Hi, our customers are cleaning contractors who look after hotels, shops and corridors, and they can't find people for the night shift. I want an autonomous floor scrubber robot that sweeps, scrubs and dries in one pass. Plan for 500 a year. It should do 1,000 m² an hour at up to 1 m/s, clean for 2.5 hours on one charge, and carry 21 litres of clean water and 24 litres of waste water, plus 0.4 litre of crumbs and grit. It should sweep at least 550 mm wide, so it gets close to walls.

It has to pass a doorway with 700 mm clear. Keep it under 750 mm long and 950 mm high with any handle stowed, and under 100 kg with empty tanks. It climbs 1:12 ramps with full tanks. When it's stuck, someone pushes it by hand at about 1 m height, and they will lean on it with 300 N. A night porter must be able to take out and rinse everything that gets dirty every day without tools. The floors are wet with alkaline cleaner. It has to find its way among people, stop when it touches something, and have an emergency stop; we'll certify to IEC 63327. It charges itself at a dock or from a plug, with the 25 A charger for 25.6 V packs that we already buy, in 2.5 hours at most.

Building one should cost no more than €7,000, and tooling has to pay back within five years. We're a sheet-metal shop with our own assembly line. We have no stamping press and only two welders, and moulded parts come from outside.

The designer's answer:

**What the brief turns into**

1. **Load cases.** I allow 85.5 kg dry, so 130.5 kg with both tanks full. On a 1:12 ramp that pulls back with 130.5 × 9.81 / 12 = 107 N. With 2 % rolling resistance it is 132 N, or 132 × 0.07 / 2 = 4.6 N m at each of two 140 mm wheels. The other cases are 300 N on the handle and the suction on the waste tank.

2. **Scrubbing width.** 1,000 m²/h at 1 m/s, with a tenth of the time lost in turns, needs 309 mm of fresh floor. With 50 mm of overlap that makes 359 mm, so the brush is 366 mm wide.

3. **Water rate.** 21 l over 150 minutes is 0.14 l/min. A 0.4 l/min pump feeds six jets aimed at the brush.

**Scrubbing in a bay 178 mm long**

4. **A roller, not discs.** The battery must lie low between the wheels and the castor needs the nose, which leaves 178 mm of length. One disc would need 366 mm, and two side by side about 185 mm each. Neither would pick up grit. An 84 mm roller fits and throws debris up a steel ramp into a 0.46 l hopper behind it.

5. **Roller drive.** The deck rests on the floor with its own weight, estimated at 7 kg. At a friction of 0.5 that takes 69 × 0.5 × 0.042 = 1.45 N m. A 0.6 N m motor through a 48:18 toothed belt gives 1.6 N m at 900 rpm. Belt and seal take some of that tenth, so the motor's heat is to be tested. The belt sits on the right, so roller and hopper come out on the left, behind doors held by magnets.

6. **Deck lift.** The deck needs 30 mm: 22 to the floor, 3 as the bristles bend and 5 for wear. One 90 mm arm would tilt it by about 19° over that travel, so it hangs on two parallel links. A 300 N self-locking actuator lifts it, and a sprung rod lets it ride over bumps. The lower end switch is set so that the spring adds little to the deck's weight.

7. **Side brushes.** Two 156 mm brushes at 234 mm from the middle sweep 624 mm. They reach in to 156 mm, inside both ends of the roller, so no strip is missed. They snap onto hexagon drivers on the motor shafts, as hubs held by a set screw would take a key at every rinse.

**Drying through a turn**

8. **Squeegee.** Two rubber blades on a curved aluminium bar gather the water toward a central suction stub. The rear blade spans 589 mm. A rigid mount would drag the bar off the wetted track in a curve, so it swings 22° each way and springs centre it. Magnets hold the bar on two cones. It should let go at about 100 N on a tip, and it comes off by hand for rinsing.

9. **Squeegee lift.** About 4 kg acts 141 mm behind the pivot and the actuator 54 mm behind it: 40 × 141 / 54 = 104 N of its 300 N.

**Keeping the weight low and central**

10. **Hub motors.** Geared motors would stand inboard, where the 256 mm battery already fills the 266 mm between the side plates. Hub motors rated at 5 N m, and 10 at peak, cover the 4.6 N m. Anti-tip rollers 10 mm over the floor and 108 mm behind the axle touch at 5.4°, just beyond a 1:12 ramp (4.8°).

11. **Nested tanks.** With tanks side by side, 21 kg would wander across the machine during a shift. The waste tank therefore stands inside the clean tank, and the clean tank is also the outer skin, which saves a set of covers. Both are rotomoulded HDPE, because a blow mould would not pay back at 500 a year. Suction of 10 kPa on a 300 × 325 mm roof is about 1 kN, so the waste tank has three hoops, and a 45 mm deep collar round its manhole. Whether they hold as HDPE creeps is to be worked out.

12. **Lidar in a waist slot.** On top it would look over feet and low furniture. A 50 mm slot 270 mm over the floor gives it about 270° of view. A wedge-shaped steel column behind it carries everything above. Cameras and sonars cover other heights.

**Steel where people lean**

13. **Chassis.** It is 304 sheet, because of the alkaline water, with 5 mm side plates and mostly 3 mm elsewhere. Laser and brake need no dies made for one part. Plates that magnets must hold are 430.

14. **Handle.** A 32 mm tube loop folds forward, and its grip stands at about 990 mm when raised. Screwed to the tank alone, it would load plastic. Steel brackets in the towers stand on 20 × 20 × 2 stays down to the tray. 300 N pushed level, with the pivot 0.41 m and the grip 0.59 m over the stays' feet, puts 150 × 0.41 = 62 N m on each stay. The one latch, in the left tower, adds 300 × 0.18 = 54 N m on its side. Over 693 mm³, with the tube's rounded corners, these 116 N m make 167 MPa, against about 215 MPa yield.

**Stopping**

15. **Stop circuit.** Stop button, key and brake-lever switches lie in the contactor's coil circuit, so a broken lead also stops the drives. The wheel brakes close without power, and a lever on each opens them for pushing. The bumper slides 6 mm and opens either of two switches.

**Cables and hoses**

16. Leads of visor and rear bridge end at two loom plugs, so the tanks lift off. The suction hose lies in a bow that the squeegee uses up as it drops.

**Making**

- Frame, deck, arms and brackets: laser-cut stainless, bent and welded where needed; mostly coated.
- Covers: injection-moulded ABS. Rear bridge and camera pods: PC-ABS. Face window and sensor band: polycarbonate.
- Squeegee bar and axle blocks: milled aluminium. Shafts, sleeves and rollers: turned.
- Blades and flat seals: die cut.
- Bought: wheel motors, castor, actuators, battery, vacuum motor, pump, brushes, sensors, computer and wheel driver.

**Assembly and service**

1. Weld the chassis; fit castor, links, actuators and water parts.
2. Hang the deck, then the squeegee arm; fit the wheels.
3. Add lower body, sensor band, bumper and side brushes.
4. Add waist cover, tray, corner caps, electrics and vacuum motor.
5. Set on the clean tank, nest the waste tank, then fit visor, bridge and handle.
6. Connect looms and hoses; close face and rear panel.
7. Lift the battery in from below; slide in roller and hopper, and hang the squeegee.

A wheel comes off after its cable is unplugged and one bolt and one set screw are out, both reached from below. The battery comes down on its floor plate.

**Check against the brief**

- 1,000 m²/h: 0.316 × 3,600 × 0.9 = 1,024; to be tested, since the turning loss is assumed.
- Speed 1 m/s: met; 820°/s on 140 mm wheels.
- 2.5 h: to be tested. At a mean draw of 480 W a new pack lasts 1,280 / 480 = 2.67 h, but vacuum and roller motor alone are rated at 400 W, so the vacuum must run below full power. The margin goes as the pack ages. At 80 % capacity it lasts 2.13 h. A 60 Ah pack, a fifth larger, has no room between deck and squeegee pivot, so the mean draw must fall to 0.8 × 1,280 / 2.5 = 410 W. Whether the robot still scrubs and dries well enough at that is to be tested.
- Charge in 2.5 h: 50 Ah / 25 A = 2 h plus the taper, for which 0.5 h is left; to be tested. Dock contacts and a socket are fitted; finding the dock is to be tested.
- Clean water 21 l: the filler's lip stands 36 mm over that level by estimate; to be tested.
- Waste water 24 l: missed. The tank holds about that to the brim, but the float shuts with the water 239 mm deep: 2.39 × 9.1 = 21.7 l, less about 2.8 l for hoops, floor ribs and pipes, is about 19 l. It may need emptying before the clean water is used up. Both tanks must grow about 70 mm taller (5 l / 9.1 dm² = 55 mm, and 15 mm for a fourth hoop and the estimate), which makes the robot 903 mm high.
- Debris 0.4 l: met, 0.46 l.
- Sweep 550 mm: met, 624 mm. Doorway 700 mm: met, with 38 mm a side.
- Length 750 mm: met, about 665 mm, and 715 mm with the squeegee fully swung.
- Height 950 mm: met, 833 mm, and 903 mm with the taller tanks.
- Mass 100 kg: met, 85.5 kg by estimate, which leaves 14.5 kg for the open changes.
- Ramp 1:12: met on torque, 4.6 N m against 10 at peak. The rated 5 leaves 8 % on an assumed rolling resistance, so a long climb is to be tested. Grip, and tipping back at a start uphill, are to be worked out from the centre of mass. The squeegee must be at the top of its lift.
- Handle: missed. The stays hold at 167 MPa with the push at the grip's middle, but the tray's 3 mm wall doesn't hold their feet. Beside the drain pipe's notch it is 60 mm wide and yields at 60 × 3² / 6 × 215 MPa = 19 N m, so it must be stiffened under both. A thicker wall alone would pass the moment on to the 3 mm floor, so its way down to the column is to be worked out. The latch's 6 mm pin takes 54 / 0.025 = 2,160 N about 3.1 mm outside its sleeve: 2,160 × 3.1 / 21.2 = 316 MPa, over that yield, so the right tower needs a latch too. The feet, the M8 pivot bolts and a push at one end of the grip are then to be load-tested. Grip height met. The grip hangs 0.28 m behind the anti-tip rollers, so 300 N may tip the empty robot back; a shorter, steeper loop must bring it forward, by an amount to be worked out, and take back the 70 mm by which the taller tanks lift it.
- Daily rinsing without tools: met for roller, hopper, squeegee and side brushes; missed for the waste tank, which is rinsed in place under its loose lid. The brushes pull 4.5 mm down off their drivers, and have 22 mm to the floor with the deck up. Whether they stay on when the tufts catch on a mat is to be tested. For the buyer: may the tank stay in, as lifting it out by hand takes a hinged visor and push-fit ports?
- Emergency stop: fitted, but missed if a contact welds. The button opens the one contactor that feeds the drives; if that welds shut they stay live, so a second, monitored one must sit in series. Its place and its leads among the units under the tanks are to be worked out. Whether the pair is enough for IEC 63327 is to be tested.
- Finding its way among people, IEC 63327: to be tested. Stop on touch: to be tested for knocks from ahead, missed elsewhere. Even at peak motor torque it needs about 0.23 m to stop from 1 m/s with full tanks, and 0.36 m down a 1:12 ramp, where the slope takes 107 N of the wheels' 286 N. That is far more than the bumper's 6 mm, so the sensors must slow it first. The plain lidar must become a safety-rated scanner, at a higher price, that brings it down to 0.06 m/s before contact. With an assumed 0.05 s until the wheels brake, it then stops in 0.06 × 0.05 + 0.06² × 0.36 = 0.0043 m, within the 5 mm that are left when the bumper's switches open after 1 mm. For that the wheel driver must lift its limit of 0.8 m/s² at a knock, and the tyres' grip on a wet floor is to be tested. Such a scanner is wider than the 50 mm lidar, and its fit in the waist slot is still to be checked. The bumper feels only knocks from ahead, up to 151 mm high; sides, rear and upper body need touch strips.
- €7,000 and tooling payback: not costed; parts, labour and moulds are to be priced before release, and the weld hours of 500 robots set against two welders. Sheet metal without dies of its own, rotomoulded tanks and a tank that serves as skin are the choices that serve them.
- Alkaline cleaner: stainless steel and tanks stand it. Castor and shoulder screws are stainless too, as zinc plate and black steel would rust. The side brushes' drivers, the roller's bearing housing, its idler hub and both belt pulleys are bare aluminium, which the cleaner eats, so they must be stainless. The black steel brake levers, the brush motors' zinc-plated cases and the bare aluminium actuators must be painted. The polycarbonate band and the coated aluminium squeegee bar are to be tested. Stainless shoulder screws are weaker than those of 12.9 steel, so those of the anti-tip rollers are to be load-tested.
- Weak spot: the suction hose has only about 4 mm to spare at the squeegee's lowest position, by estimate. It needs a longer bow, to be worked out at full swing.

**Open points**

- The taller tanks, the stiffening under the stays, the shorter handle loop, the second latch, the second contactor, the safety-rated scanner, the touch strips, the longer hose bow, the stainless drivers, bearing housing, idler hub and pulleys, and the paint on brake levers, brush motors and actuators aren't in the model below.
- Tipping, the stays' feet, the latch pin, welded contacts, speed near people, touch beyond the bumper, the waste tank under suction, tank height, mean draw, cost and the parts that still corrode hold up its release.

design.py (build123d, millimetres) builds the pieces and their assembly, and ends with product, the parts list, where each made piece names the folder of its shop programs. Its other words: bodies: what moves as one, the first standing still; joins: how the copies of a body hold; joints: a tree, each at 0 in the pose drawn; stops: copies that meet at the end of a range; loops: pins that close a linkage; couples: gears, screws, belts and cables; followers: pushed along until they touch; rolls: how it runs on the floor; springs: their two ends; cables: drawn only; order: each copy with the way it comes from, and how far; show: about six seconds of the product at work; along: threaded on before the wire is fixed; carries: the load of its use; yearly: how many are made in a year; spec: the ratings, loads, sizes and flows of such a product; drives: what moves each axis; tools: tool points with their payload. Part 1 of 6:

FILE: design.py
"""Autonomous floor scrubber. x: the robot's left, y: rearward, z: up."""
import functools
import math

from build123d import *


SIDES = (1, -1)
X, Y, Z = Vector(1, 0, 0), Vector(0, 1, 0), Vector(0, 0, 1)
SIDE_VIEW, FRONT_VIEW = Plane.YZ, Plane.XZ  # sketches in (y, z) and (x, z); the front view's normal is -y
STEEL, THIN = 3, 2  # the two sheet gauges
BEND_RADIUS = {STEEL: 4, THIN: 2}
WALL, BODY_WALL = 3, 3.2  # moulded covers
COAT_ROOM = 0.1  # for the powder coat
DRAFT = 0.0175  # 1 degree
INSIDE_ROUND = WALL / 2  # where two moulded walls meet
CLEARANCE = {3: 3.4, 4: 4.5, 4.2: 4.6, 5: 5.5, 6: 6.6, 8: 9}
PITCH = {3: 0.5, 4: 0.7, 5: 0.8, 6: 1, 8: 1.25, 10: 1.5}
DOWEL_SEAT = 5.97  # reamed, for ISO 2338 pins of 6
RIVET_NUT = {4: (6, 10, 4.5), 6: (9, 14, 5.5)}  # as set: hole, length and start of the thread
WELD_BOSS, INSERT = (14, 14, 11), (6, 10, 11)  # blind M5 threads of the tank: diameter, length, and depth of the thread or pocket
TANK_HOLE, TANK_WASHER = 8.4, (5.3, 15, 2)  # wide holes under DIN 7349 washers take up the shrinkage of the rotomoulded tank
CLINCH_HOLE = 5.4  # self-clinching nut M4
BUTTON_HEAD = {3: (5.7, 1.65, 2), 4: (7.6, 2.2, 2.5), 5: (9.5, 2.75, 3), 6: (10.5, 3.3, 4), 8: (14, 4.4, 5)}  # ISO 7380: diameter, height, key
CAP_HEAD = {5: (8.5, 5, 4), 6: (10, 6, 5), 8: (13, 8, 6)}  # ISO 4762
PAN_HEAD = {2.9: (5.5, 2.4), 4.2: (8, 3.5)}
LOCK_NUT = {5: (8, 4.7, 6.2), 6: (10, 5.2, 7)}  # ISO 7040: across flats, hexagon, overall

# Heights of the skin
BUMPER_Z, BAND_Z, BODY_Z, SLOT_Z, BELT_Z, STRIP_Z, TANK_Z, TANK_TOP, HUMP_TOP = 32, 147, 188, 270, 320, 397, 410, 727, 748

# Base: plan at the top of the sensor band, half outline of (x, y, radius)
BASE_HALF, BASE_REAR, NOSE_APEX, NOSE_CORNER = 211, 253, -329, -222
BASE_PLAN = [(0, NOSE_APEX, 355), (BASE_HALF, NOSE_CORNER, 40), (BASE_HALF, BASE_REAR, 16)]
BAND_WALL, BAND_BEVEL, BODY_SET_IN = 4, (1.8, 4.5), 0.8
BROW_Y, BROW_NORMAL = -245, (0, -75, 40)  # the slanted facet above the band
FLARE = {204: [(-75, 80), (243, 80), (238, 165, 60), (150, 218, 80), (-70, 175)], 223: [(-25, 80), (231, 80), (227, 138, 40), (140, 188, 70), (-22, 152)]}  # over the wheel, by x
WHISKER_AT, WHISKER_TRAIL, WHISKER_SPLAY, WHISKER_L, WHISKER_T = (210, 96), 18, 45, 48, 1.5  # on an ear behind each wheel; degrees rearward and outward
SKIRT = [(-320, BODY_Z), (-55, BODY_Z), (-21, 140), (40, 143), (125, 150, 50), (175, 105), (WHISKER_AT[0] - 11, 104, 3), (WHISKER_AT[0] - 8, 88, 6),
         (WHISKER_AT[0] + 8, 88, 6), (WHISKER_AT[0] + 11, 103.5, 3), (300, 101)]
BAND_SIDE = [(-320, BAND_Z), (-160, BAND_Z), (-22.5, 141), (-55.5, BODY_Z - 0.5), (-320, BODY_Z - 0.5)]
REAR_HATCH = [(-135, 60), (135, 60), (126, 238, 10), (-126, 238, 10)]
BUMPER_PLAN = [(0, -341, 355), (190, -250), (190, -190)]
POD_PLAN, POD_TOP, POD_SLOPE = [(158, -271, 12), (278, -283, 52), (272, -178, 46), (158, -176, 14)], 151, 0.075
BUMPER_HEM = [(-300, 47), (-170, BUMPER_Z), (170, BUMPER_Z), (300, 47)]  # seen from the front
BUMPER_HEEL = [(-340, 16), (-150, 56)]  # seen from the side: the pods rise over the bristles
BUMPER_SHELF, BUMPER_BOSSES = (150, -252), [(-110, -266), (-50, -280), (50, -280), (110, -266)]
BUMPER_PLAY = 1.2  # all round the sensor band: both are moulded, and 420 wide
BUMPER_CREASE = 2  # the round where a pod meets the middle
BUMPER_TRAVEL, BUMPER_BAR_T, BUMPER_GUIDE, BUMPER_SWITCH_Z = 6, 8, (128, -256), 128  # it slides back on the nose plate and works two switches
BUMPER_BAR = [(0, -337.5, 352), (161, -260.4, 2), (169, -270, 5), (230, -276.5, 30), (257, -263, 4), (257, -252, 4), (205, -252, 10), (178, -238, 6),
              (147, -238, 3), (147, -246, 3), (38, -246, 3), (38, -266, 6)]
BUMPER_SPRING_AT, BUMPER_SPRING_D, BUMPER_WIRE, BUMPER_SPRING_L = (80, 113.5), 8, 0.9, 30
POST_AT, POST_D, POST_PIN = (184, -235), 14, 10
LOWER_CAP_PLAN = [(122, -263.7), (213.3, -233.7, 12), (213.3, -150), (122, -150)]
LOWER_CAP_Z, UPPER_CAP_TOP, CAP_SCREW_Z = 232, 358, (244, 346)
BELT_PLAN, BELT_SLOPE = [(209, -250, 11), (209, 260, 11)], 0.09

# Chassis
FRAME_TOP, CHEEK_X, CHEEK_T, NOSE_Z, NOSE_T = 267, 133, 5, 100, 8
TUB_Y, TUB_Z, TUB_TOP, WATER_WALL = (10, 150), 36, 140, (12, 246)  # from this x on, the rear wall rises so high for filter, valve and pump
CHEEK = [(-232, 264), (-232, NOSE_Z + NOSE_T), (-168, NOSE_Z + NOSE_T), (-168, 196, 12), (TUB_Y[0], 196, 12), (TUB_Y[0], 36, 4), (162, 36, 10), (182, 16, 14),
         (204, 16, 14), (204, 78, 10), (232, 100, 10), (232, 264)]  # behind the deck it is flush with the tub's front
CHEEK_WINDOWS = [(-150, -45, 212, 246), (160, 212, 150, 235)]
NOSE_PLAN = [(72, -281, 8), (142, -264, 8), (142, -165, 4)]
FLOOR_TONGUE, FLOOR_SCREW_X, FLOOR_SCREW_Z = (50, 100), (35, 105), 53  # the battery's floor hooks into the tub's front and is screwed to its rear
FRONT_WALL_Y, SONAR_WAY_Z = -232, 205
COLUMN_PLAN = [(0, -116), (200, 50), (200, 215)]
COLUMN_TOP_T, COLUMN_OPENING = 4, [(0, -62, 10), (132, 10, 10), (166, 62, 10), (166, 198, 10)]
TRAY_Z, TRAY_HALF, TRAY_Y, STRIP_LEAD = 324, 197, (-238, 248), (225, 403.5)
DECK_WAY, WHEEL_WAY, REAR_WAY, BATTERY_WAY, DRIVER_WAY, TOOL_WAY = (62, -16), (163, 50), (157, 180), (50, 140), (140, 88), (4, -16)  # cable ways in frame and tray
STOOLS, STOOL_W, STOOL_FOOT = [(0, -112, 0), (4, 26, 180), (-120, 176, 0)], 30, 22
SERVICE_HALF, SERVICE_Z, PANEL_HALF = 72, 342, 90  # the opening behind the rear panel

# Traction: 5.5 inch hub motors
WHEEL_Y, WHEEL_D, WHEEL_X, WHEEL_W, ROTOR_D = 82, 140, 179, 50, 124
AXLE_D, AXLE_FLAT, AXLE_L, CAP_CIRCLE = 16, 6.5, 46, 108
AXLE_BOLT_AT, AXLE_SET_AT, AXLE_HOLE = 9, 22, 6.2  # from the cheek: a bolt through block and axle, and a set screw, both from below
BRAKE_LEVER, BRAKE_THROW, BRAKE_SWITCH_R, BRAKE_SWITCH_L = 95, 25, 50, 36  # a switch faces each lever while its brake is on
TIP_AT, TIP_D, TIP_W = (190, 30), 40, 19.6  # the anti-tip rollers touch at 5 degrees, and clear a 1:12 ramp
BLOCK_W, BLOCK_H, BLOCK_T, BLOCK_BOLTS = 60, 40, 30, (44, 24)
CASTOR_Y, CASTOR_D, CASTOR_W, CASTOR_TRAIL, CASTOR_PLATE, CASTOR_HOLES = -222, 75, 25, 30, (77, 67, 2.5), (61.5, 51.5)

# Brush deck
DECK_DROP, BRISTLE_GIVE, BRISTLE_WEAR = 22, 3, 5  # down to the floor, on as the bristles bend, and on as they wear
DECK_EDGE = 37  # the lowest steel: 12 over the floor at work, 7 with a worn roller
ROLLER_Y, ROLLER_Z, ROLLER_D, ROLLER_X, ROLLER_L = -98, 64, 84, -171, 366
DRIVE_X, DOOR_X = -180, 197  # lower x of each side plate
HOOD = [(-52, DECK_EDGE), (6, DECK_EDGE), (6, 110), (-144, 110), (-144, 65 + COAT_ROOM), (-176, 65 + COAT_ROOM)]  # one face of the sheet
HOOD_TOP, FOOT_Z, FOOT_X = 110, 63, (118, 172)
MOTOR_Y, MOTOR_D, MOTOR_L, MOTOR_CIRCLE = -48, 63, 110, 40
BELT_PITCH, BELT_TEETH, BELT_W, PULLEY_TEETH = 3, 98, 9, (48, 18)  # 3MGT (GT3) profile
PULLEY_HUB_L, PULLEY_FLANGE_T, PULLEY_FACE = 7.5, 1.2, 10.3
HOUSING_CIRCLE, GUARD_R, GUARD_DEPTH, GUARD_RIM = 42, (27, 28), 24.8, 8  # the guard's face is sunk inside its rim
LINK_Y, LINK_Z, LINK_L, LINK_RISE, LINK_X = -218, (128, 168), 90, 15, 131.5
ROD_D, ROD_HOLE, ROD_HALF, GROOVE_D, GROOVE_W, CLIP_PLAY = 8, 8.2, 142, 6, 0.8, 0.45  # groove for DIN 6799 6
HOPPER_Y, HOPPER_Z, HOPPER_LIP = (-45, 3), (DECK_EDGE + THIN, 105), 31  # 0.46 l up to its lip
RAMP_LEAN, RAMP_W, DEFLECTOR_Y, DEFLECTOR_W = 20, 32, -46, 22  # the ramp ends on the hopper's lip; the deflector hangs from the roof at 45 degrees
DOOR_DOWELS, ROLLER_MAGNETS, HOPPER_MAGNETS = [(-135, 104), (-66, 104)], [(y, 113) for y in range(-121, -70, 14)], [(-39, 112), (-13, 112)]
HOPPER_KNOB, HOPPER_DRAINS = (-33, 76), range(-140, 180, 60)
SWEEP_L = 370
KNOB_D, KNOB_L = 42, 28
SPRAY_Y, SPRAY_Z, SPRAY_D, SPRAY_X, SPRAY_JETS = -148, 92, 8, (160, -165), 6
BRUSH_AT, BRUSH_R, BRUSH_TUFTS = (234, -224), 78, 20
GEAR_OFFSET, GEAR_CIRCLE = 7, 31
ACTUATOR_MOTOR, ACTUATOR_BOLTS, ACTUATOR_TUBE_END, FORK_PIN, FORK_PLAY, FORK_FLOAT = 34, (-24, 58), 104, 30, 0.3, 18
DECK_LIFT_AT, SQUEEGEE_LIFT_AT = (0, -55), (-85, 217)

# Squeegee, drawn at work and tipped up about its pivot
YOKE_PIVOT, YOKE_LIFT, YOKE_RANGE, YOKE_Z = (165, 82), 7.5, (-3.5, 15), 64  # at the lift's lower end the squeegee can follow the floor 20 down
SWING_Y, SWING_RANGE, SWING_STOP, STOP_TAB, YOKE_FRONT = 250, 22, 40, 30, 198
CENTRING_X, CENTRING_Z, CENTRING_END, CENTRING_D, CENTRING_WIRE, SPRING_TAB = 60, 44, 265, 15, 1.3, 16
BLADE_R, FRONT_R, BLADE_Y, BLADE_T, BLADE_H, SQUEEGEE_W = 1000, 1900, 324, 3, 36, 591
BAR, BAR_Z, BAR_HALF = 35, 20, 278
STRAP_T, STRAP_Z, STRAP_SCREWS = 1.5, (18, 36), {"rear": (50, 150, 250), "front": (25, 125, 225)}
GUIDE_X, GUIDE_D, BAR_PINS, BAR_MAGNETS, STUB_D = 267, 52, 108, (36, 60, 84), 28
SUPPORT_X, SUPPORT_REACH, SUPPORT_D, SUPPORT_T, SUPPORT_BOLTS, BLADE_FLEX = 142, 39, 30, 5, [(-10, 0), (10, 0)], 2.5

# Tanks
TANK_WALL, TANK_EDGE = 5, 8
TANK_MIDDLE = [(-256, -20, 0), (259, -20, 0), (216, 317, 45), (-255, 317, 16)], 153, 144  # side profile above TANK_Z, its x at foot and top
TANK_FLANK = [(-244.5, -20, 0), (259, -20, 0), (216, 301, 45), (-196, 285, 48)], 224, 199
TANK_APEX, TANK_CREASES = (209, -15, 545), [(210.5, -245, 435), (210.5, 252, 435), (187.5, 0, 712)]
HUMP = [(171, 176, HUMP_TOP), (176, 253, HUMP_TOP), (176, 140, 700), (173, 217, 586), (173, 140, 586)]
BAY_HALF, BAY_TOP, BAY_BACK = (145, 135.5), 704, -196
WASTE_HALF, WASTE_Y, WASTE_Z, MANHOLE = 150, (-170, 155), 420, (118, -72, 136)
WASTE_CORNER, BEADS, BEAD_DEEP = 24, (495, 570, 645), 15  # three hoops stiffen the walls against the vacuum
FLOOR_RIBS, RIB_HIGH, RIB_FOOT, RIB_CREST = (-62, 50), 22, 21, 13  # across its floor, up to a gutter on the drain's side; half widths
COLLAR_DEEP, COLLAR_FLANGE = 45, 11  # round its manhole
AIR_AT, SUCTION_AT, DRAIN_AT, PORT_D, PIPE_D = (-80, -5), (0, 105), (110, 105), 40, 32
CONDUITS, CONDUIT_D = [((60, -216), 701, 733), ((40, 210), 404, 754)], 25
OUTLET_AT, LEVEL_AT, FULL_AT, SIGHT_AT = (80, 176), (-60, 205), (0, -130), (140, 428)
FILLER_Y, FILLER_Z, FILLER_D = 310, 716, 48  # upright behind the bridge, its lip 36 over the level of 21 l
FILL_POCKET = [(46, 226, FILLER_Z), (42, 346, FILLER_Z), (42, 346, 690), (46, 212, 604)]
DRAIN_Z, DRAIN_Y, DRAIN_CLIP, SIGHT_CLIP = 368, 300, (-150, 680), (SIGHT_AT[0], 700)
LID_Y, LID_TOP = (-88, 154), 738
BADGE_AT, BADGE_D, BADGE_CIRCLE, BADGE_T, BADGE_RING_T = (-130, 625), 90, 75, 3, 2.5

# Face
FACE_Y, FACE_FRAME_Y = -256, -230
PIXEL, CELL, MATRIX, MATRIX_Z, GRID_T = 10.5, 9, (23, 18), 529, 3  # columns and rows of the LED matrix behind the smoked window
FACE_BOARD, BOARD_RISE, BOARD_T, HAND_HOLE = (244, 190), 6, 1.6, (92, 446, 606)
WINDOW_SCREWS = [(123, 691), (135, 419)]
CAMERA, CAMERA_BOLTS, TOP_CAMERA_Z, LOW_CAMERA, LOW_CAMERA_TILT, LOW_SLOT_Z = (90, 25, 25), 22.5, 686, (-239, 639), 30, 636
SONAR_PITCH, SONAR_D, SONAR_Z, SIDE_SONAR_Y = 34, 20, 166, -160
LIDAR_Y, PLUG_SLOT = -155, (16, 9)

# Visor, towers and handle
VISOR_JOINT, VISOR_EDGE = 759, 8
VISOR_NOSE, VISOR_TAIL = (148, -271), (173, -91)
VISOR_CROWN, VISOR_CHIN = [(128, -227, 819), (137, -128, 800)], [(133, -232, TANK_TOP), (152, -102, TANK_TOP)]
VISOR_PANEL = [(52, -272.4, 767), (40, -251, 803), (60, -236, 762), (48, -225, 803)]
CHIN_RECESS = [(39, -15), (48, 0), (41, 14)]  # about the drop camera's opening, in plan
VISOR_BOLTS, SCREEN = [(105, -212), (105, -184)], (122, 76)
VISOR_FEET = 1  # it stands on four feet round its screws, clear of both tanks
VISOR_FLOOR = TANK_TOP + VISOR_FEET + WALL
BRIDGE_Z, BRIDGE_WALL, BRIDGE_TOP, TOWER_TOP, TOWER_X, SLOT_X, SLOT_FLOOR = 752, 4, 797, 833, (107, 189), (125, 167), 779
BRIDGE_Y, BRIDGE_BOLTS = (180, 281), [(148, 198), (148, 236)]
GUSSET_X, GUSSET = 178, [(174, BRIDGE_Z), (183, BRIDGE_Z), (187, 782), (185, 782)]  # at the foot of each tower
STOP_AT, KEY_AT, START_AT, PANEL_HOLE = (0, 237), (-47, 222), (-82, 255), 22.3  # 22 mm panel holes to IEC 60947-5-1
HANDLE_X, HANDLE_PIVOT, HANDLE_REST, HANDLE_RANGE = 148, (242, 813), 8, 150
TUBE_D, TUBE_WALL, TUBE_BEND, HANDLE_TAIL, HANDLE_LEGS, HANDLE_KINK, HANDLE_REACH = 32, 1.5, 64, 15, (76, 96), 30, 290
HANDLE_COLLAR_D, HANDLE_COLLAR_AT = 36, (46, 58)  # ahead of the pivot
SLEEVE_D, SLEEVE_SEAT, PIVOT_HOLE, WASHER_D, WASHER_T, WASHER_SET = 18, 18.25, 8.2, 26, 2, 1.65
BOLT_WASHER = (8.4, 24, 2)  # ISO 7093, under the heads of the handle bolts
BRACKET_X, BRACKET_T, SECTOR_R, SECTOR_T = 112.5, 8, 33, 4  # steel in the towers takes pivot, stops and latch
STAY, STAY_WALL, STAY_Z, STAY_FOOT, STAY_BOLTS = 20, 2, 389, (55, 10), (30, 46)  # a square tube under each bracket stands on the tray
LATCH_R, LATCH_ANGLE, LATCH_THREAD, LATCH_PIN, LATCH_TRAVEL, STOP_THREAD, STOP_DOG, STOP_L = 25, 170, 12, 6, 6, 10, 7, 20
POD_CAMERA, POD_VIEW, POD_UP, POD_DRAFT = (229, 223, 778), (0.93, -0.34, 0.14), (-0.2, -0.14, 0.97), 0.07
POD_FACE = [(-58, -49.5, 9), (31, -49.5, 9), (33, 50, 14), (-48, 56, 12)]  # about the camera's middle
POD_VENTS, POD_VENT_D = [(18, v) for v in range(-36, -5, 5)], 2.5

# Electrics and water
BATTERY, BATTERY_Y, STRAP_Y, STRAP_W, BATTERY_PAD = (256, 132, 225), 80, 88, 26, 4.5
BATTERY_BOLTS, BATTERY_THREAD = [(-50, 0), (50, 0)], 12  # the inserts in its base
COMPUTER_AT, DRIVER_AT, CONVERTER_AT, CONTACTOR_AT = (-120, -148), (140, -8), (-82, 121), (48, -50)
FUSE_AT, BATTERY_PLUG_AT, LOOM_AT, DIODE_AT = (-22, 228), (-40, 190), (42, 228), (-120, 222)  # the first three lie just behind the rear panel
TOOL_FUSE_AT, TOOL_FUSE_WAY = (-110, 361), 22  # x and z on the outside of the tray, beside the rear panel
POWER_BOARD_AT, POWER_BOARD, POWER_BOARD_Z = (120, -153), (132, 140), 336
FILTER_AT, VALVE_AT, PUMP_AT, WATER_OUT = (42, 229), (98, 229), (98, 146), 26  # x and z on the wall in the rear hatch, and how far their ports stand off it
VACUUM_TURN, EXHAUST, ELBOW_R = 11, (-46, 187, 48), 20  # the corner of the exhaust duct, from the vacuum motor
DOCK_AT, SOCKET_AT, REAR_SONAR = (-78, 141), (-78, 183), (166, 170)


# ---------------------------------------------------------------- sketch and feature helpers

def outline(corners, plane=Plane.XY):
    """A closed wire through corners (u, v) or (u, v, radius)."""
    points, ends, edges = [Vector(c[0], c[1]) for c in corners], [], []
    for i, p in enumerate(points):
        radius = corners[i][2] if len(corners[i]) > 2 else 0
        a, b = (points[i - 1] - p).normalized(), (points[(i + 1) % len(points)] - p).normalized()
        half = math.acos(max(-1, min(1, a.dot(b)))) / 2
        reach = radius / math.tan(half)
        ends.append((p + a * reach, p + (a + b).normalized() * (radius / math.sin(half) - radius) if radius else None, p + b * reach))
    for i, (start, middle, end) in enumerate(ends):
        if middle is not None:
            edges.append(Edge.make_three_point_arc(start, middle, end))
        if (end - (following := ends[(i + 1) % len(ends)][0])).length > 1e-6:
            edges.append(Edge.make_line(end, following))
    return plane * Wire(edges)


def inset(corners, by):
    """An anticlockwise outline moved inward; its arcs keep their centres."""
    out = []
    for i, c in enumerate(corners):
        p, before, after = (Vector(*k[:2]) for k in (c, corners[i - 1], corners[(i + 1) % len(corners)]))
        a, b = (p - before).normalized(), (after - p).normalized()
        q = p + Vector(-a.Y - b.Y, a.X + b.X) * (by / (1 + a.dot(b)))
        out.append((q.X, q.Y, max(c[2] - math.copysign(1, a.cross(b).Z) * by, 0.5) if len(c) > 2 and c[2] else 0))
    return out


def both_sides(half):
    """A symmetric outline from its +x half."""
    return [*half, *[(-c[0], *c[1:]) for c in half[::-1] if c[0]]]


def pairs(points):
    """The points and their mirror images across the middle of the robot."""
    return [(side * p[0], *p[1:]) for side in SIDES for p in points]


def rect(u0, u1, v0, v1, radius=0):
    return [(u0, v0, radius), (u1, v0, radius), (u1, v1, radius), (u0, v1, radius)]


def centred(wide, high, radius=0, u=0, v=0):
    return rect(u - wide / 2, u + wide / 2, v - high / 2, v + high / 2, radius)


def ring_of(diameter, count, first=0):
    return [(diameter / 2 * math.cos(a), diameter / 2 * math.sin(a)) for a in (math.radians(first + 360 * k / count) for k in range(count))]


def prism(corners, start, end, plane=Plane.XY):
    """An outline extruded between two offsets of its plane."""
    return Solid.extrude(Face(outline(corners, plane.offset(start))), plane.z_dir * (end - start))


def drafted(corners, base, levels, slope, by=0, plane=Plane.XY):
    """A drafted extrusion between two levels: the outline holds at the base level and moves in by slope for each mm above it."""
    return Solid.make_loft([outline(inset(corners, by + (z - base) * slope), plane.offset(z)) for z in levels], True)


def revolved(profile):
    """A profile of (radius, z) turned about the z axis."""
    return Solid.revolve(Face(outline(profile, Plane.XZ)), 360, Axis.Z)


def rod(d, start, end, origin=(0, 0, 0), way=Z, taper=0):
    """A cylinder or, with taper, a drafted pin that narrows from start to end."""
    plane = Plane(Vector(origin) + Vector(way).normalized() * start, z_dir=way)
    return Solid.make_cone(d / 2, d / 2 - taper * (end - start), end - start, plane) if taper else Solid.make_cylinder(d / 2, end - start, plane)


def rounded_hull(points, radius, by=0):
    """The faceted body round the points with all edges rounded; by: so far under its surface."""
    core = Solid.make_box(2000, 2000, 2000, Plane(origin=(-1000, -1000, -500)))
    for face in ConvexPolyhedron(points, mode=Mode.PRIVATE).faces():
        core = core.split(Plane(face.center(), z_dir=face.normal_at()).offset(-radius), Keep.BOTTOM)
    return core.offset_3d([], radius - by, kind=Kind.ARC)


def rim(part, height):
    """The edges that lie wholly at one height."""
    return [e for e in part.edges() if all(abs(e.position_at(t).Z - height) < 0.01 for t in (0, 0.4, 1))]


def at(point, way=Z, across=None):
    """A place whose z axis points the given way."""
    return Location(Plane(point, across, way) if across is not None else Plane(point, z_dir=way))


def spots(place, points, z=0):
    """Places at (u, v) on another place."""
    return [place * Pos(u, v, z) for u, v in points]


def cut(*solids):
    add(list(solids), mode=Mode.SUBTRACT)


def holes(places, d, depth, start=-0.5):
    """Holes that go in along -z of each place."""
    cut(*[place * rod(d, -depth, -start) for place in places])


def bent(points, t):
    """The section of a folded sheet: points run along one face, and the metal lies to their left."""
    line = [Vector(p) for p in points]
    ways = [(b - a).normalized() for a, b in zip(line, line[1:])]
    near, far, r = [], [], BEND_RADIUS[t]
    for p, a, b in zip(line, [ways[0], *ways], [*ways, ways[-1]]):
        turn = a.cross(b).Z
        q = p + Vector(-a.Y - b.Y, a.X + b.X) * (t / (1 + a.dot(b)))
        radii = (0, 0) if abs(turn) < 1e-9 else (r + t, r) if turn > 0 else (r, r + t)
        near.append((p.X, p.Y, radii[0]))
        far.append((q.X, q.Y, radii[1]))
    return near + far[::-1]


def bend_axis(edge, t, angle):
    return Axis(edge.from_local_coords((0, 0, t + BEND_RADIUS[t] if angle > 0 else -BEND_RADIUS[t])), edge.x_dir * math.copysign(1, angle))


def leaf(edge, t, angle):
    """The plane of a flange. edge: a plane on the sheet's lower face, x along the edge and y outward; a positive angle folds up."""
    axis = bend_axis(edge, t, angle)
    turned = Vertex(edge.origin).rotate(axis, abs(angle))
    return Plane(turned.center(), edge.x_dir, edge.z_dir.rotate(axis, abs(angle)))


def flange(edge, t, angle, corners):
    """Adds a bend and its flange; the flange's outline starts with the two ends of the bend."""
    section = Face(outline(rect(corners[0][0], corners[1][0], 0, t), Plane(edge.origin, edge.x_dir, -edge.y_dir)))
    add([Solid.revolve(section, abs(angle), bend_axis(edge, t, angle)), prism(corners, 0, t, leaf(edge, t, angle))])


def edge_at(point, outward, up=Z):
    return Plane(point, Vector(outward).cross(up), up)


def tab(u0, u1, length, radius=4):
    return [(u0, 0), (u1, 0), (u1, length, radius), (u0, length, radius)]


def boss(point, d, start, end, way=Z):
    """A moulded post, drafted toward its end."""
    add(rod(d + DRAFT * (end - start), start, end, point, way, DRAFT / 2))


# ---------------------------------------------------------------- places that several pieces share

BASE = both_sides(BASE_PLAN)
BELT = both_sides(BELT_PLAN)
COLUMN = both_sides(COLUMN_PLAN)
NOSE_NORMAL = Vector(NOSE_CORNER - NOSE_APEX, -BASE_HALF).normalized()
FRAME_Z = FRAME_TOP - STEEL
TRAY_TOP = TRAY_Z + STEEL
FRAME_WAYS, WAY_D = [Pos(x, y, FRAME_TOP) for x, y in [*pairs([DECK_WAY, WHEEL_WAY]), REAR_WAY]], 32
TRAY_WAYS, TRAY_WAY_D = [Pos(*p, TRAY_TOP) for p in (BATTERY_WAY, DRIVER_WAY, TOOL_WAY)], 40
SONAR_WAY = at((0, FRONT_WALL_Y - CHEEK_T, SONAR_WAY_Z), -Y)
BUMPER_FLOOR = NOSE_Z + NOSE_T + COAT_ROOM
BUMPER_BOLTS = [at((x, y, BUMPER_FLOOR), -Z) for x, y in pairs([BUMPER_GUIDE])]
BUMPER_SPRINGS, BUMPER_SWITCHES = ([at((x, FRONT_WALL_Y - CHEEK_T, z), -Y, X) for x, z in pairs([point])]
                                   for point in (BUMPER_SPRING_AT, (BUMPER_BOSSES[-1][0], BUMPER_SWITCH_Z)))
SWITCH_HOLES = pairs([(11, 0)])
FLANGE_FACE = BODY_SET_IN + BODY_WALL + 0.05  # the frame's flanges lie against the inside of the base's covers
FLANGE_EDGE = FLANGE_FACE + (FRAME_TOP - BODY_Z) * DRAFT + (BEND_RADIUS[STEEL] + STEEL) * math.tan(math.radians(44.5))


def flip(v, side):
    return Vector(side * Vector(v).X, Vector(v).Y, Vector(v).Z)


def nose_point(x):
    return Vector(x, NOSE_APEX + x * (NOSE_CORNER - NOSE_APEX) / BASE_HALF)


def on_wall(point, normal, z, base=BODY_Z, slope=DRAFT, by=0, side=1):
    """A place on a drafted wall whose plan passes through the point at the base level."""
    p = Vector(point) - Vector(normal) * (by + (z - base) * slope) + Z * z
    return at(flip(p, side), flip(Vector(normal) + Z * slope, side), flip(Z.cross(Vector(normal)), side))


CAP_NORMAL = (Vector(LOWER_CAP_PLAN[1][:2]) - Vector(LOWER_CAP_PLAN[0])).cross(Z).normalized()
CAP_FRONT = Vector(LOWER_CAP_PLAN[0]) + Z.cross(CAP_NORMAL) * 56
LOWER_CAP_SCREWS = {s: [on_wall(CAP_FRONT, CAP_NORMAL, CAP_SCREW_Z[0], side=s), on_wall((LOWER_CAP_PLAN[1][0], -188), X, CAP_SCREW_Z[0], side=s)]
                    for s in SIDES}
UPPER_CAP_SCREWS = {s: [on_wall(p, n, CAP_SCREW_Z[1], STRIP_Z, -BELT_SLOPE, -WALL, s) for p, n in (((168, BELT_PLAN[0][1]), -Y), ((BELT_PLAN[0][0], -212), X))]
                    for s in SIDES}
BELT_SCREWS = [on_wall((170, BELT_PLAN[1][1]), Y, CAP_SCREW_Z[1], STRIP_Z, -BELT_SLOPE, side=s) for s in SIDES]
BODY_SCREWS = [on_wall((110, BASE_REAR), Y, 249, by=BODY_SET_IN, side=s) for s in SIDES]
BAND_SCREWS = [on_wall(p, n, z, side=s) for s in SIDES for p, n, z in ((nose_point(182), NOSE_NORMAL, 165), ((BASE_HALF, -95), X, 173))]
NOSE_TIP = NOSE_APEX + BASE_PLAN[0][2] * (-1 / NOSE_NORMAL.Y - 1)
BAND_SONARS = [on_wall((0, NOSE_TIP), -Y, SONAR_Z, by=0.5), *[on_wall((BASE_HALF, SIDE_SONAR_Y), X, SONAR_Z, side=s) for s in SIDES]]
REAR_SONARS = [on_wall((REAR_SONAR[0], BASE_REAR), Y, REAR_SONAR[1], by=BODY_SET_IN - 1, side=s) for s in SIDES]
SONAR_HEADS = [(-SONAR_PITCH / 2, 0), (SONAR_PITCH / 2, 0)]
DOCK, SOCKET = (on_wall((x, BASE_REAR), Y, z, by=FLANGE_FACE) for x, z in (DOCK_AT, SOCKET_AT))
WHISKERS = [at(p.position, p.z_axis.direction, p.y_axis.direction.rotate(p.z_axis, s * WHISKER_TRAIL) * -s)
            for s in SIDES for p in [on_wall((max(FLARE), WHISKER_AT[0]), X, WHISKER_AT[1], SKIRT[2][1], side=s)]]
WHISKER_ROOT, WHISKER_WAY = Vector(8, 0, WHISKER_T), X.rotate(Axis.Y, -WHISKER_SPLAY)

WHEELS = [at((s * WHEEL_X, WHEEL_Y, WHEEL_D / 2), X * s, Y * s) for s in SIDES]
BLOCKS = [at((s * (CHEEK_X + CHEEK_T), WHEEL_Y, WHEEL_D / 2), X * s, Y * s) for s in SIDES]
BLOCK_HOLES = [(u, v) for u, v, _ in centred(*BLOCK_BOLTS)]
BLOCK_BOLT, BLOCK_SET_SCREW = at((0, -BLOCK_H / 2, AXLE_BOLT_AT), -Y), at((0, -AXLE_FLAT - 12, AXLE_SET_AT), -Y)
BRAKE_SWITCHES = [at((s * (CHEEK_X + CHEEK_T), WHEEL_Y + BRAKE_SWITCH_R, WHEEL_D / 2), X * s, Z) for s in SIDES]
CAP_HOLES = ring_of(CAP_CIRCLE, 6, 20)
CASTOR = Pos(0, CASTOR_Y, NOSE_Z) * Rot(0, 0, -90)
TIP_ROLLERS = [at((s * (CHEEK_X + CHEEK_T), *TIP_AT), X * s) for s in SIDES]


def belt_centres():
    """The distance of the pulleys at which the belt is taut."""
    large, small = (n * BELT_PITCH / (2 * math.pi) for n in PULLEY_TEETH)
    c = 100
    for _ in range(20):
        a = math.asin((large - small) / c)
        c = (BELT_TEETH * BELT_PITCH - large * (math.pi + 2 * a) - small * (math.pi - 2 * a)) / (2 * math.cos(a))
    return c


BELT_CENTRES = belt_centres()
MOTOR_Z = ROLLER_Z + math.sqrt(BELT_CENTRES ** 2 - (MOTOR_Y - ROLLER_Y) ** 2)
DRIVE = at((DRIVE_X, ROLLER_Y, ROLLER_Z), -X, (0, MOTOR_Y - ROLLER_Y, MOTOR_Z - ROLLER_Z))  # on the drive plate's outer face, x toward the motor
MOTOR = DRIVE * Pos(BELT_CENTRES, 0, 0)
PULLEYS = [DRIVE * Pos(0, 0, 1), MOTOR * Pos(0, 0, 1)]
GUARD_EARS = [(58, 37), (58, -37)]
HOUSING = at((DRIVE_X + STEEL, ROLLER_Y, ROLLER_Z), X, DRIVE.x_axis.direction)
ROLLER = at((ROLLER_X, ROLLER_Y, ROLLER_Z), X, Y)
DOOR_FACE = DOOR_X + 2 * STEEL
HOOD_X, HOOD_L = (DOOR_X + DRIVE_X + STEEL) / 2, DOOR_X - DRIVE_X - STEEL
RAMP = at((HOOD_X, HOPPER_Y[0] - 0.5, HOPPER_Z[0] + HOPPER_LIP), Y.rotate(Axis.X, -RAMP_LEAN), X)  # at the upper edge; y runs down the strip
DEFLECTOR = at((HOOD_X, DEFLECTOR_Y, HOOD_TOP - THIN), Y - Z, X) * Pos(0, 0, THIN)
KNOBS = [at((DOOR_FACE, y, z), X) for y, z in ((ROLLER_Y, ROLLER_Z), HOPPER_KNOB)]
IDLER = at((DOOR_X + STEEL, ROLLER_Y, ROLLER_Z), -X)
DECK_PIVOT_Y = LINK_Y + math.sqrt(LINK_L ** 2 - LINK_RISE ** 2)
LINK_ANGLE = math.degrees(math.asin(LINK_RISE / LINK_L))
LINKS = [Pos(0, LINK_Y, z) * Rot(LINK_ANGLE, 0, 0) for z in LINK_Z]
FRAME_PIVOTS = [(LINK_Y, z) for z in LINK_Z] + [YOKE_PIVOT]
DECK_PIVOTS = [(DECK_PIVOT_Y, z + LINK_RISE) for z in LINK_Z]
RODS = [at((0, y, z), X, Y) for y, z in FRAME_PIVOTS + DECK_PIVOTS]
BUSHES = [at((s * LINK_X, y, z), X * s) for y, z in FRAME_PIVOTS + DECK_PIVOTS for s in SIDES]
CLIPS = [at((s * (CHEEK_X + CHEEK_T + CLIP_PLAY + 0.05), y, z), X * s, Y) for y, z in FRAME_PIVOTS + DECK_PIVOTS for s in SIDES]
ARM_BOLTS = [(x, -165) for x in (FOOT_X[0] + 10, FOOT_X[1] - 10)]
ARM_T = 3
ARMS = [Pos(0, 0, FOOT_Z - ARM_T / 2) * Rot(0, 90 - 90 * s, 0) for s in SIDES]
GEAR_MOTORS = [at((s * BRUSH_AT[0], BRUSH_AT[1], FOOT_Z), -Z, Y * s) for s in SIDES]  # the gearbox lies inboard of the shaft
GEAR_HOLES = [(u, v - GEAR_OFFSET) for u, v in ring_of(GEAR_CIRCLE, 3, 30)]

SQUEEGEE = Pos(0, *YOKE_PIVOT) * Rot(YOKE_LIFT, 0, 0) * Pos(0, -YOKE_PIVOT[0], -YOKE_PIVOT[1])
BAR_TOP = BAR_Z + BAR
ARCS = {"rear": (BLADE_Y - BLADE_R, BLADE_R, 1), "front": (BLADE_Y - BAR - FRONT_R, FRONT_R, -1)}  # the bar's curved faces: centre, radius, way out


def on_arc(face, x, z=0, out=0):
    """A place on a curved face of the bar, or so far out from it."""
    centre, radius, way = ARCS[face]
    outward = Vector(x, math.sqrt(radius ** 2 - x ** 2)) / radius
    return at(outward * (radius + way * out) + Vector(0, centre, z), outward * way)


def on_bar(x, z=BAR_TOP):
    return Vector(x, sum(on_arc(face, x).position.Y for face in ARCS) / 2, z)


BLADE_SCREWS = {face: [on_arc(face, s * x, sum(STRAP_Z) / 2, BLADE_T + STRAP_T + 0.01) for s in SIDES for x in STRAP_SCREWS[face]] for face in ARCS}
GUIDES = [Pos(on_bar(s * GUIDE_X)) for s in SIDES]
SUPPORTS = [SQUEEGEE * Pos(on_bar(s * SUPPORT_X)) for s in SIDES]
SUPPORT_AXLES = [p * Pos(0, SUPPORT_REACH, BLADE_FLEX + SUPPORT_D / 2 - BAR_TOP) for p in SUPPORTS]
CENTRING_START = YOKE_FRONT - BEND_RADIUS[STEEL]
CENTRING_SPRINGS = [SQUEEGEE * at((s * CENTRING_X, CENTRING_START, CENTRING_Z), Y, X) for s in SIDES]
DECK_FORK = Pos(*DECK_LIFT_AT, HOOD_TOP)
YOKE_FORK = SQUEEGEE * Pos(SQUEEGEE_LIFT_AT[0], SQUEEGEE_LIFT_AT[1] + 2, YOKE_Z + STEEL)
LIFT_PINS = [(fork * Pos(0, 0, FORK_PIN)).position for fork in (DECK_FORK, YOKE_FORK)]
ACTUATORS = [Pos(pin.X, pin.Y, FRAME_Z) for pin in LIFT_PINS]

PORTS = [AIR_AT, SUCTION_AT, DRAIN_AT]
FACE = at((0, FACE_FRAME_Y, 0), -Y, X)  # on the face frame: (x, z) and forward
DISPLAY = FACE * Pos(0, MATRIX_Z, 0)
COLUMNS, ROWS = ([(k - (count - 1) / 2) * PIXEL for k in range(count)] for count in MATRIX)
BOARD_SPOTS = [(u, v) for u in (COLUMNS[0], 0, COLUMNS[-1]) for v in (ROWS[0], ROWS[-1])]  # screws stand in place of six pixels
PIXELS = [(u, v) for v in ROWS for u in COLUMNS if (u, v) not in BOARD_SPOTS]
FACE_PLUG = (PIXEL / 2, ROWS[1] + PIXEL / 2)
TANK_WASHERS = [at((x, BAY_BACK - THIN, z), -Y) for x, z in pairs([(116, 458), (116, 586)])]
TANK_SCREWS = [p * Pos(0, 0, TANK_WASHER[2]) for p in TANK_WASHERS]
TANK_LUG = 440


def tank_rear(z):
    """A place on the tank's rear wall."""
    (y0, z0, _), (y1, z1, _) = TANK_MIDDLE[0][1:3]
    return Vector(0, y0 + (y1 - y0) * (z - TANK_Z - z0) / (z1 - z0), z), Vector(0, z1 - z0, y0 - y1).normalized()


REAR_TANK_SCREWS = [at(tank_rear(TANK_LUG)[0] + X * x + tank_rear(TANK_LUG)[1] * (THIN + COAT_ROOM), tank_rear(TANK_LUG)[1]) for x in (-80, 80)]
REAR_PLATE_SCREWS = [at((x, TRAY_Y[1] + THIN, 389), Y) for x in (-82, 82)]


def tank_facet(pair, side):
    apex, p, q = (flip(v, side) for v in (TANK_APEX, *(TANK_CREASES[k] for k in pair)))
    return Plane(apex, z_dir=(p - apex).cross(q - apex) * side)


def badge_place(side):
    facet, p = tank_facet((2, 0), side), Vector(0, *BADGE_AT)
    return at(p + X * ((facet.origin - p).dot(facet.z_dir) / facet.z_dir.X), facet.z_dir, Z.cross(facet.z_dir))


BADGES = [badge_place(s) for s in SIDES]
BADGE_HOLES = ring_of(BADGE_CIRCLE, 4, 45)
BADGE_INSERTS, BADGE_INSERT_D = [p for b in BADGES for p in spots(b, BADGE_HOLES, BADGE_T)], 4
HUMP_NORMAL = Vector(0, HUMP[1][2] - HUMP[3][2], HUMP[3][1] - HUMP[1][1]).normalized()
FILLER = Pos(0, FILLER_Y, FILLER_Z)
SIGHT = at(tank_rear(SIGHT_AT[1])[0] + X * SIGHT_AT[0], tank_rear(SIGHT_AT[1])[1], -X)
HOSE_CLIPS = [at(Vector(x, *HUMP[1][1:]) + Vector(0, HUMP_NORMAL.Z, -HUMP_NORMAL.Y) * ((HUMP_TOP - z) / HUMP_NORMAL.Y), HUMP_NORMAL, -X)
              for x, z in (DRAIN_CLIP, SIGHT_CLIP)]
CLIP_FOOT, CLIP_HOSES = 4, ((36, 30), (16, 20))  # the clips' bores, and how far their middles stand off the tank

LOW_VIEW = Vector(0, -math.cos(math.radians(LOW_CAMERA_TILT)), -math.sin(math.radians(LOW_CAMERA_TILT)))
CHIN_FOOT, CHIN_LIP = Vector(0, *VISOR_CHIN[0][1:]), Vector(0, VISOR_NOSE[1] + 0.5, VISOR_JOINT - 9)
CHIN_VIEW = X.cross(CHIN_LIP - CHIN_FOOT).normalized()
CHIN_CAMERA = at((CHIN_FOOT + CHIN_LIP) / 2 - CHIN_VIEW * (WALL + 1), CHIN_VIEW, X)
POD_SIDE = Vector(POD_UP).cross(Vector(POD_VIEW)).normalized()
POD = Plane(POD_CAMERA, POD_SIDE, POD_VIEW)
POD_CAMERAS = [at(flip(POD_CAMERA, s), flip(POD_VIEW, s), flip(POD.y_dir, s)) for s in SIDES]
CAMERAS = [FACE * Pos(0, TOP_CAMERA_Z, CAMERA[2]), at((0, *LOW_CAMERA), LOW_VIEW, X), CHIN_CAMERA, *POD_CAMERAS]
CAMERA_BACKS = [c * Pos(0, 0, -CAMERA[2] - THIN) * Rot(180, 0, 0) for c in CAMERAS]
CAMERA_HOLES = [(-CAMERA_BOLTS, 0), (CAMERA_BOLTS, 0)]
POD_BOSSES = [(0, -20), (0, 20)]
CHIN_BOSSES, CHIN_BRACKET_Z = [(-30, -192), (30, -192)], 745
PANEL_NORMAL = X.cross(Vector(VISOR_PANEL[1]) - Vector(VISOR_PANEL[0])).normalized()
VISOR_SONAR = at(Vector(0, *VISOR_PANEL[0][1:]) * 0.52 + Vector(0, *VISOR_PANEL[1][1:]) * 0.48 + PANEL_NORMAL, PANEL_NORMAL, X)
CROWN_NORMAL = X.cross(Vector(VISOR_CROWN[1]) - Vector(VISOR_CROWN[0])).normalized()
SCREEN_PLACE = at(Vector(0, *VISOR_CROWN[0][1:]) * 0.48 + Vector(0, *VISOR_CROWN[1][1:]) * 0.52, CROWN_NORMAL, X)

HANDLE = Pos(0, *HANDLE_PIVOT) * Rot(HANDLE_REST, 0, 0)
SLEEVE_X = (SLOT_X[0] + WASHER_SET, SLOT_X[1] - WASHER_SET)
LATCH_AT, HANDLE_STOP_AT = ((HANDLE_PIVOT[0] + u, HANDLE_PIVOT[1] + v) for u, v in ring_of(2 * LATCH_R, 2, LATCH_ANGLE))
STAY_X, STAY_Y = BRACKET_X + BRACKET_T / 2, TRAY_Y[1] + STAY_FOOT[1] + STAY / 2
STAY_FEET = [at((s * (STAY_X - STAY / 2), TRAY_Y[1], STAY_Z + STAY / 2), Y, X * s) for s in SIDES]
LATCH = at((TOWER_X[0] - 0.45, *LATCH_AT), -X)
HANDLE_STOPS = [at((s * (SLEEVE_X[0] + SECTOR_T - STOP_L), *HANDLE_STOP_AT), X * -s) for s in SIDES]
BOLT_WASHERS = [at((s * (SLOT_X[1] + BRIDGE_WALL + 0.05), *HANDLE_PIVOT), X * s) for s in SIDES]
HANDLE_NUTS = [at((s * BRACKET_X, *HANDLE_PIVOT), X * -s) for s in SIDES]  # they lock the bolts once the friction is set
POD_PLATE_HOLES, POD_CABLE_HOLE = [(204, 762), (250, 760), (205, 808)], (237, 772)


def pod_flange():
    """Where the flange of the pod plate leaves it to lie against the pod's rear wall: the edge and the angle of the bend."""
    (u0, v0, _), (u1, v1, _) = inset(POD_FACE, WALL + 0.05)[1:3]
    a, b = POD.from_local_coords((u0, v0)), POD.from_local_coords((u1, v1))
    wall = Plane((a + b) / 2, b - a, (b - a).cross(POD.z_dir).normalized() + POD.z_dir * POD_DRAFT)
    outward, angle = X.cross(wall.z_dir).normalized().cross(X), 180 - X.get_angle(wall.z_dir)
    corner = wall.origin + wall.y_dir * ((TOWER_X[1] - wall.origin.X) / wall.y_dir.X)
    return edge_at(corner - outward * (BEND_RADIUS[THIN] + THIN) * math.tan(math.radians(angle / 2)), outward, X), angle


POD_EDGE, POD_ANGLE = pod_flange()
POD_SCREWS = [Location(leaf(POD_EDGE, THIN, POD_ANGLE)) * Pos(u, 12, -WALL - 0.05) * Rot(180, 0, 0) for u in (-22, 22)]


def handed(place, side):
    return at(flip(place.position, side), flip(place.z_axis.direction, side))


# Units on the tray: place, half the distance of their two screws, size
FOOT_T = 5
UNITS = {name: (Pos(*point, TRAY_TOP) * Rot(0, 0, turn), half, size) for name, point, turn, half, size in (
    ("Lidar", (0, LIDAR_Y), 90, 37, (56, 56, 24)), ("Computer", COMPUTER_AT, 0, 56, (112, 100, 52)), ("Wheel driver", DRIVER_AT, 0, 58, (84, 104, 32)),
    ("Converter", CONVERTER_AT, 0, 43, (50, 74, 30)), ("Contactor", CONTACTOR_AT, 90, 28, (40, 44, 44)), ("Main fuse", FUSE_AT, 90, 26, (24, 40, 24)),
    ("Battery plug", BATTERY_PLUG_AT, 90, 46, (36, 80, 34)), ("Rear loom plug", LOOM_AT, 90, 24, (24, 36, 24)), ("Charge diode", DIODE_AT, 90, 30, (36, 48, 22)))}
FRONT_LOOM, LOOM_HOLES = at((74, FACE_FRAME_Y + THIN, 560), Y, X), pairs([(12, 0)])  # on the back of the face frame
TOOL_FUSE, TOOL_FUSE_HOLES = at((TOOL_FUSE_AT[0], TRAY_Y[1], TOOL_FUSE_AT[1]), Y, Z), pairs([(20, 0)])
VACUUM = Pos(*AIR_AT, TRAY_TOP) * Rot(0, 0, VACUUM_TURN)
DOWNPIPE_AT = tuple((VACUUM * Pos(EXHAUST)).position)[:2]
DOWNPIPE_WAYS = [Pos(*DOWNPIPE_AT, z) for z in (FRAME_TOP, TRAY_TOP)]
PLUGS = {name: (-48 + 12 * k, v) for v, names in (
    (40, ("motor rail", "vacuum", "roller", "right brush", "left brush", "deck lift", "squeegee lift", "pump", "valve")),
    (-62, ("face", "brakes", "coil", "stop", "key", "start", "strip", "right bumper", "left bumper"))) for k, name in enumerate(names)}

PLUGS |= {name: (u, 22 - 16 * k) for u, names in (
    (-60, ("front sonar", "right sonar", "left sonar", "computer", "visor sonar")),
    (60, ("right rear sonar", "left rear sonar", "driver", "clean level", "waste level"))) for k, name in enumerate(names)}
PLUGS |= {"battery": (-47.5, 59)}
PLUG_PEG = (6.17, -3.18)  # the battery plug has two, which take its pull
POWER_BOARD_HOLES = [(u, v) for u, v, _ in centred(POWER_BOARD[0] - 10, POWER_BOARD[1] - 10)]
FILTER, VALVE, PUMP = (at((x, TUB_Y[1], z), Y, X) for x, z in (FILTER_AT, VALVE_AT, PUMP_AT))  # their y points down
FILTER_HOLES, VALVE_HOLES, PUMP_HOLES = pairs([(22, 12)]), pairs([(17, 11)]), pairs([(23, 2)])
REAR_HOLES, VACUUM_FEET = pairs([(32, 0)]), ring_of(148, 3, 60)

# name: standard, diameter, length, places of the heads' bearing faces. All are stainless, and those in metal threads go in with medium thread locker
SCREWS = {
    "Block screw": ("ISO7380", 6, 16, [b * Pos(u, v, -CHEEK_T) * Rot(180, 0, 0) for b in BLOCKS for u, v in BLOCK_HOLES]),
    "Axle bolt": ("ISO4762", 6, BLOCK_H, [b * BLOCK_BOLT for b in BLOCKS]),
    "Axle set screw": ("ISO4026", 8, 12, [b * BLOCK_SET_SCREW for b in BLOCKS]),
    "Brake switch screw": ("ISO7380", 3, 8, [p for place in BRAKE_SWITCHES for p in spots(place, SWITCH_HOLES, 3)]),
    "Battery floor screw": ("ISO7380", 5, 6, [at((s * x, TUB_Y[1] + STEEL, FLOOR_SCREW_Z), Y) for s in SIDES for x in FLOOR_SCREW_X]),
    "Battery screw": ("ISO7380", 6, 12, [at((x, BATTERY_Y + y, TUB_Z), -Z) for x, y in BATTERY_BOLTS]),
    "Wheel cap screw": ("ISO7380", 3, 8, [p for w in WHEELS for p in spots(w, CAP_HOLES, WHEEL_W + 2.5)]),
    "Castor screw": ("ISO7380", 8, 12, spots(CASTOR * Rot(180, 0, 0), [c[:2] for c in centred(*CASTOR_HOLES)], CASTOR_PLATE[2])),
    "Actuator screw": ("ISO7380", 3, 8, [a * Pos(u, 0, -5) * Rot(180, 0, 0) for a in ACTUATORS for u in ACTUATOR_BOLTS]),
    "Water screw": ("ISO7380", 3, 6, spots(FILTER, FILTER_HOLES, 3) + spots(VALVE, VALVE_HOLES, 3) + spots(PUMP, PUMP_HOLES, 3)),
    "Rear screw": ("ISO7380", 4, 14, [p for unit in (DOCK, SOCKET) for p in spots(unit, REAR_HOLES, 4)]),
    "Strap screw": ("ISO7380", 6, 18, [Pos(s * 148, STRAP_Y, FRAME_TOP + STEEL) for s in SIDES]),
    "Housing screw": ("ISO7380", 4, 8, spots(DRIVE, ring_of(HOUSING_CIRCLE, 4, 45))),
    "Motor screw": ("ISO7380", 4, 10, spots(MOTOR, ring_of(MOTOR_CIRCLE, 4, 45))),
    "Guard screw": ("ISO7380", 3, 5, spots(DRIVE, GUARD_EARS, 2)),
    "Roller knob screw": ("ISO7380", 5, 16, [KNOBS[0] * Pos(0, 0, WALL)]),
    "Hopper knob screw": ("ISO7380", 5, 16, [KNOBS[1] * Pos(0, 0, WALL)]),
    "Gear motor screw": ("ISO7380", 3, 6, [p for g in GEAR_MOTORS for p in spots(g, GEAR_HOLES, ARM_T)]),
    "Brush set screw": ("ISO4026", 4, 10, [g * at((0, 12.5, 13), Y) for g in GEAR_MOTORS]),
    "Arm screw": ("ISO7380", 4, 8, [at((x, y, FOOT_Z - ARM_T), -Z) for x, y in pairs(ARM_BOLTS)]),
    "Blade screw": ("ISO7380", 4, 12, [SQUEEGEE * p for places in BLADE_SCREWS.values() for p in places]),
    "Support screw": ("ISO7380", 4, 12, [p for place in SUPPORTS for p in spots(place, SUPPORT_BOLTS, SUPPORT_T)]),
    "Bumper screw": ("TAPPING", 4.2, 19, [at((x, y, BUMPER_FLOOR), -Z) for x, y in BUMPER_BOSSES]),
    "Switch screw": ("ISO7380", 3, 8, [p for place in BUMPER_SWITCHES for p in spots(place, SWITCH_HOLES, 3)]),
    "Band screw": ("ISO7380", 4, 14, BAND_SCREWS),
    "Body screw": ("ISO7380", 4, 14, BODY_SCREWS),
    "Whisker screw": ("ISO7380", 5, 12, [p * Pos(0, 0, WHISKER_T) for p in WHISKERS]),
    "Belt screw": ("ISO7380", 3, 12, BELT_SCREWS),
    "Cap screw": ("ISO7380", 3, 14, [p for s in SIDES for p in (LOWER_CAP_SCREWS[s][0], *UPPER_CAP_SCREWS[s])]),
    "Cap side screw": ("ISO7380", 3, 10, [LOWER_CAP_SCREWS[s][1] for s in SIDES]),
    "Tray screw": ("ISO7380", 6, 18, [Pos(x, y, TRAY_TOP) for x, y in [(0, -84), *pairs([(182, 76), (182, 196)])]]),
    "Unit screw": ("ISO7380", 3, 8,
                   [p for place, half, _ in UNITS.values() for p in spots(place, [(0, -half), (0, half)], FOOT_T)] + spots(VACUUM, VACUUM_FEET, FOOT_T)),
    "Tool fuse screw": ("ISO7380", 3, 6, spots(TOOL_FUSE, TOOL_FUSE_HOLES, 3)),
    "Power board screw": ("ISO7380", 3, 8, spots(Pos(*POWER_BOARD_AT, POWER_BOARD_Z), POWER_BOARD_HOLES, BOARD_T)),
    "Face frame screw": ("ISO7380", 3, 5, [Pos(x, -212, TRAY_TOP + THIN) for x in (-36, 36)]),
    "Camera screw": ("ISO7380", 3, 5, [p for back in CAMERA_BACKS for p in spots(back, CAMERA_HOLES)]),
    "Camera mount screw": ("TAPPING", 2.9, 9.5,
                           [Pos(x, y, CHIN_BRACKET_Z + THIN) for x, y in CHIN_BOSSES] + [p for back in CAMERA_BACKS[3:] for p in spots(back, POD_BOSSES)]),
    "Tank screw": ("ISO7380", 5, 12, TANK_SCREWS + REAR_TANK_SCREWS + [c * Pos(0, 0, CLIP_FOOT) for c in HOSE_CLIPS]),
    "Loom screw": ("ISO7380", 3, 6, spots(FRONT_LOOM * Rot(180, 0, 0), LOOM_HOLES, THIN)),
    "Rear plate screw": ("ISO7380", 4, 12, REAR_PLATE_SCREWS),
    "Face board screw": ("ISO7380", 3, 10, spots(DISPLAY, BOARD_SPOTS, BOARD_RISE + BOARD_T + GRID_T)),
    "Window screw": ("ISO7380", 4, 30, spots(FACE, pairs(WINDOW_SCREWS), FACE_FRAME_Y - FACE_Y)),
    "Badge screw": ("ISO7380", 3, 5, [p for b in BADGES for p in spots(b, BADGE_HOLES, BADGE_T + BADGE_RING_T)]),
    "Visor screw": ("ISO4762", 5, 16, [Pos(x, y, VISOR_FLOOR + WALL) for x, y in pairs(VISOR_BOLTS)]),
    "Bridge screw": ("ISO4762", 5, 16, [Pos(x, y, BRIDGE_Z + WALL) for x, y in pairs(BRIDGE_BOLTS)]),
    "Stay screw": ("ISO7380", 6, 25, [foot * Pos(u, 0, STAY_FOOT[1]) for foot in STAY_FEET for u in STAY_BOLTS]),
    "Pod plate screw": ("ISO7380", 4, 6, [at((s * (TOWER_X[1] + THIN), y, z), X * s) for s in SIDES for y, z in POD_PLATE_HOLES]),
    "Pod screw": ("ISO7380", 4, 8, [handed(p, s) for s in SIDES for p in POD_SCREWS]),
    "Handle bolt": ("ISO4762", 8, 65, [p * Pos(0, 0, BOLT_WASHER[2]) for p in BOLT_WASHERS]),
}
TANK_INSERTS = [p * Pos(0, 0, -THIN) for p in TANK_WASHERS]
TANK_NUTS = [*(p * Pos(0, 0, -THIN - COAT_ROOM) for p in REAR_TANK_SCREWS),
             *(Pos(x, y, TANK_TOP) for x, y in pairs(VISOR_BOLTS)), *(Pos(x, y, HUMP_TOP) for x, y in pairs(BRIDGE_BOLTS)), *HOSE_CLIPS]


def under(name, depth, far_side=False):
    """Places of the nuts, so far under the heads of a set of screws."""
    return [p * Pos(0, 0, -depth) * Rot(180 * far_side, 0, 0) for p in SCREWS[name][3]]


FRAME_NUTS = under("Band screw", FLANGE_FACE) + under("Body screw", FLANGE_FACE - BODY_SET_IN) + under("Rear screw", 4)
LUG_NUTS, STAY_NUTS = under("Rear plate screw", THIN), under("Stay screw", STAY_FOOT[1])
STRAP_NUTS, COLUMN_NUTS = (under(name, STEEL) for name in ("Strap screw", "Tray screw"))
ARM_NUTS, WINDOW_NUTS, POD_NUTS = under("Arm screw", ARM_T + THIN, True), under("Window screw", FACE_FRAME_Y - FACE_Y + THIN, True), under("Pod screw",
    WALL + 0.05 + THIN, True)
POD_INSERTS = [p * Pos(0, 0, -THIN) for p in SCREWS["Pod plate screw"][3]]


def clear(*names):
    """Clearance holes for sets of screws."""
    for name in names:
        _, d, length, places = SCREWS[name]
        holes(places, CLEARANCE.get(d, d + 0.4), length)


def nut_holes(places, d):
    holes(places, RIVET_NUT[d][0], 5)
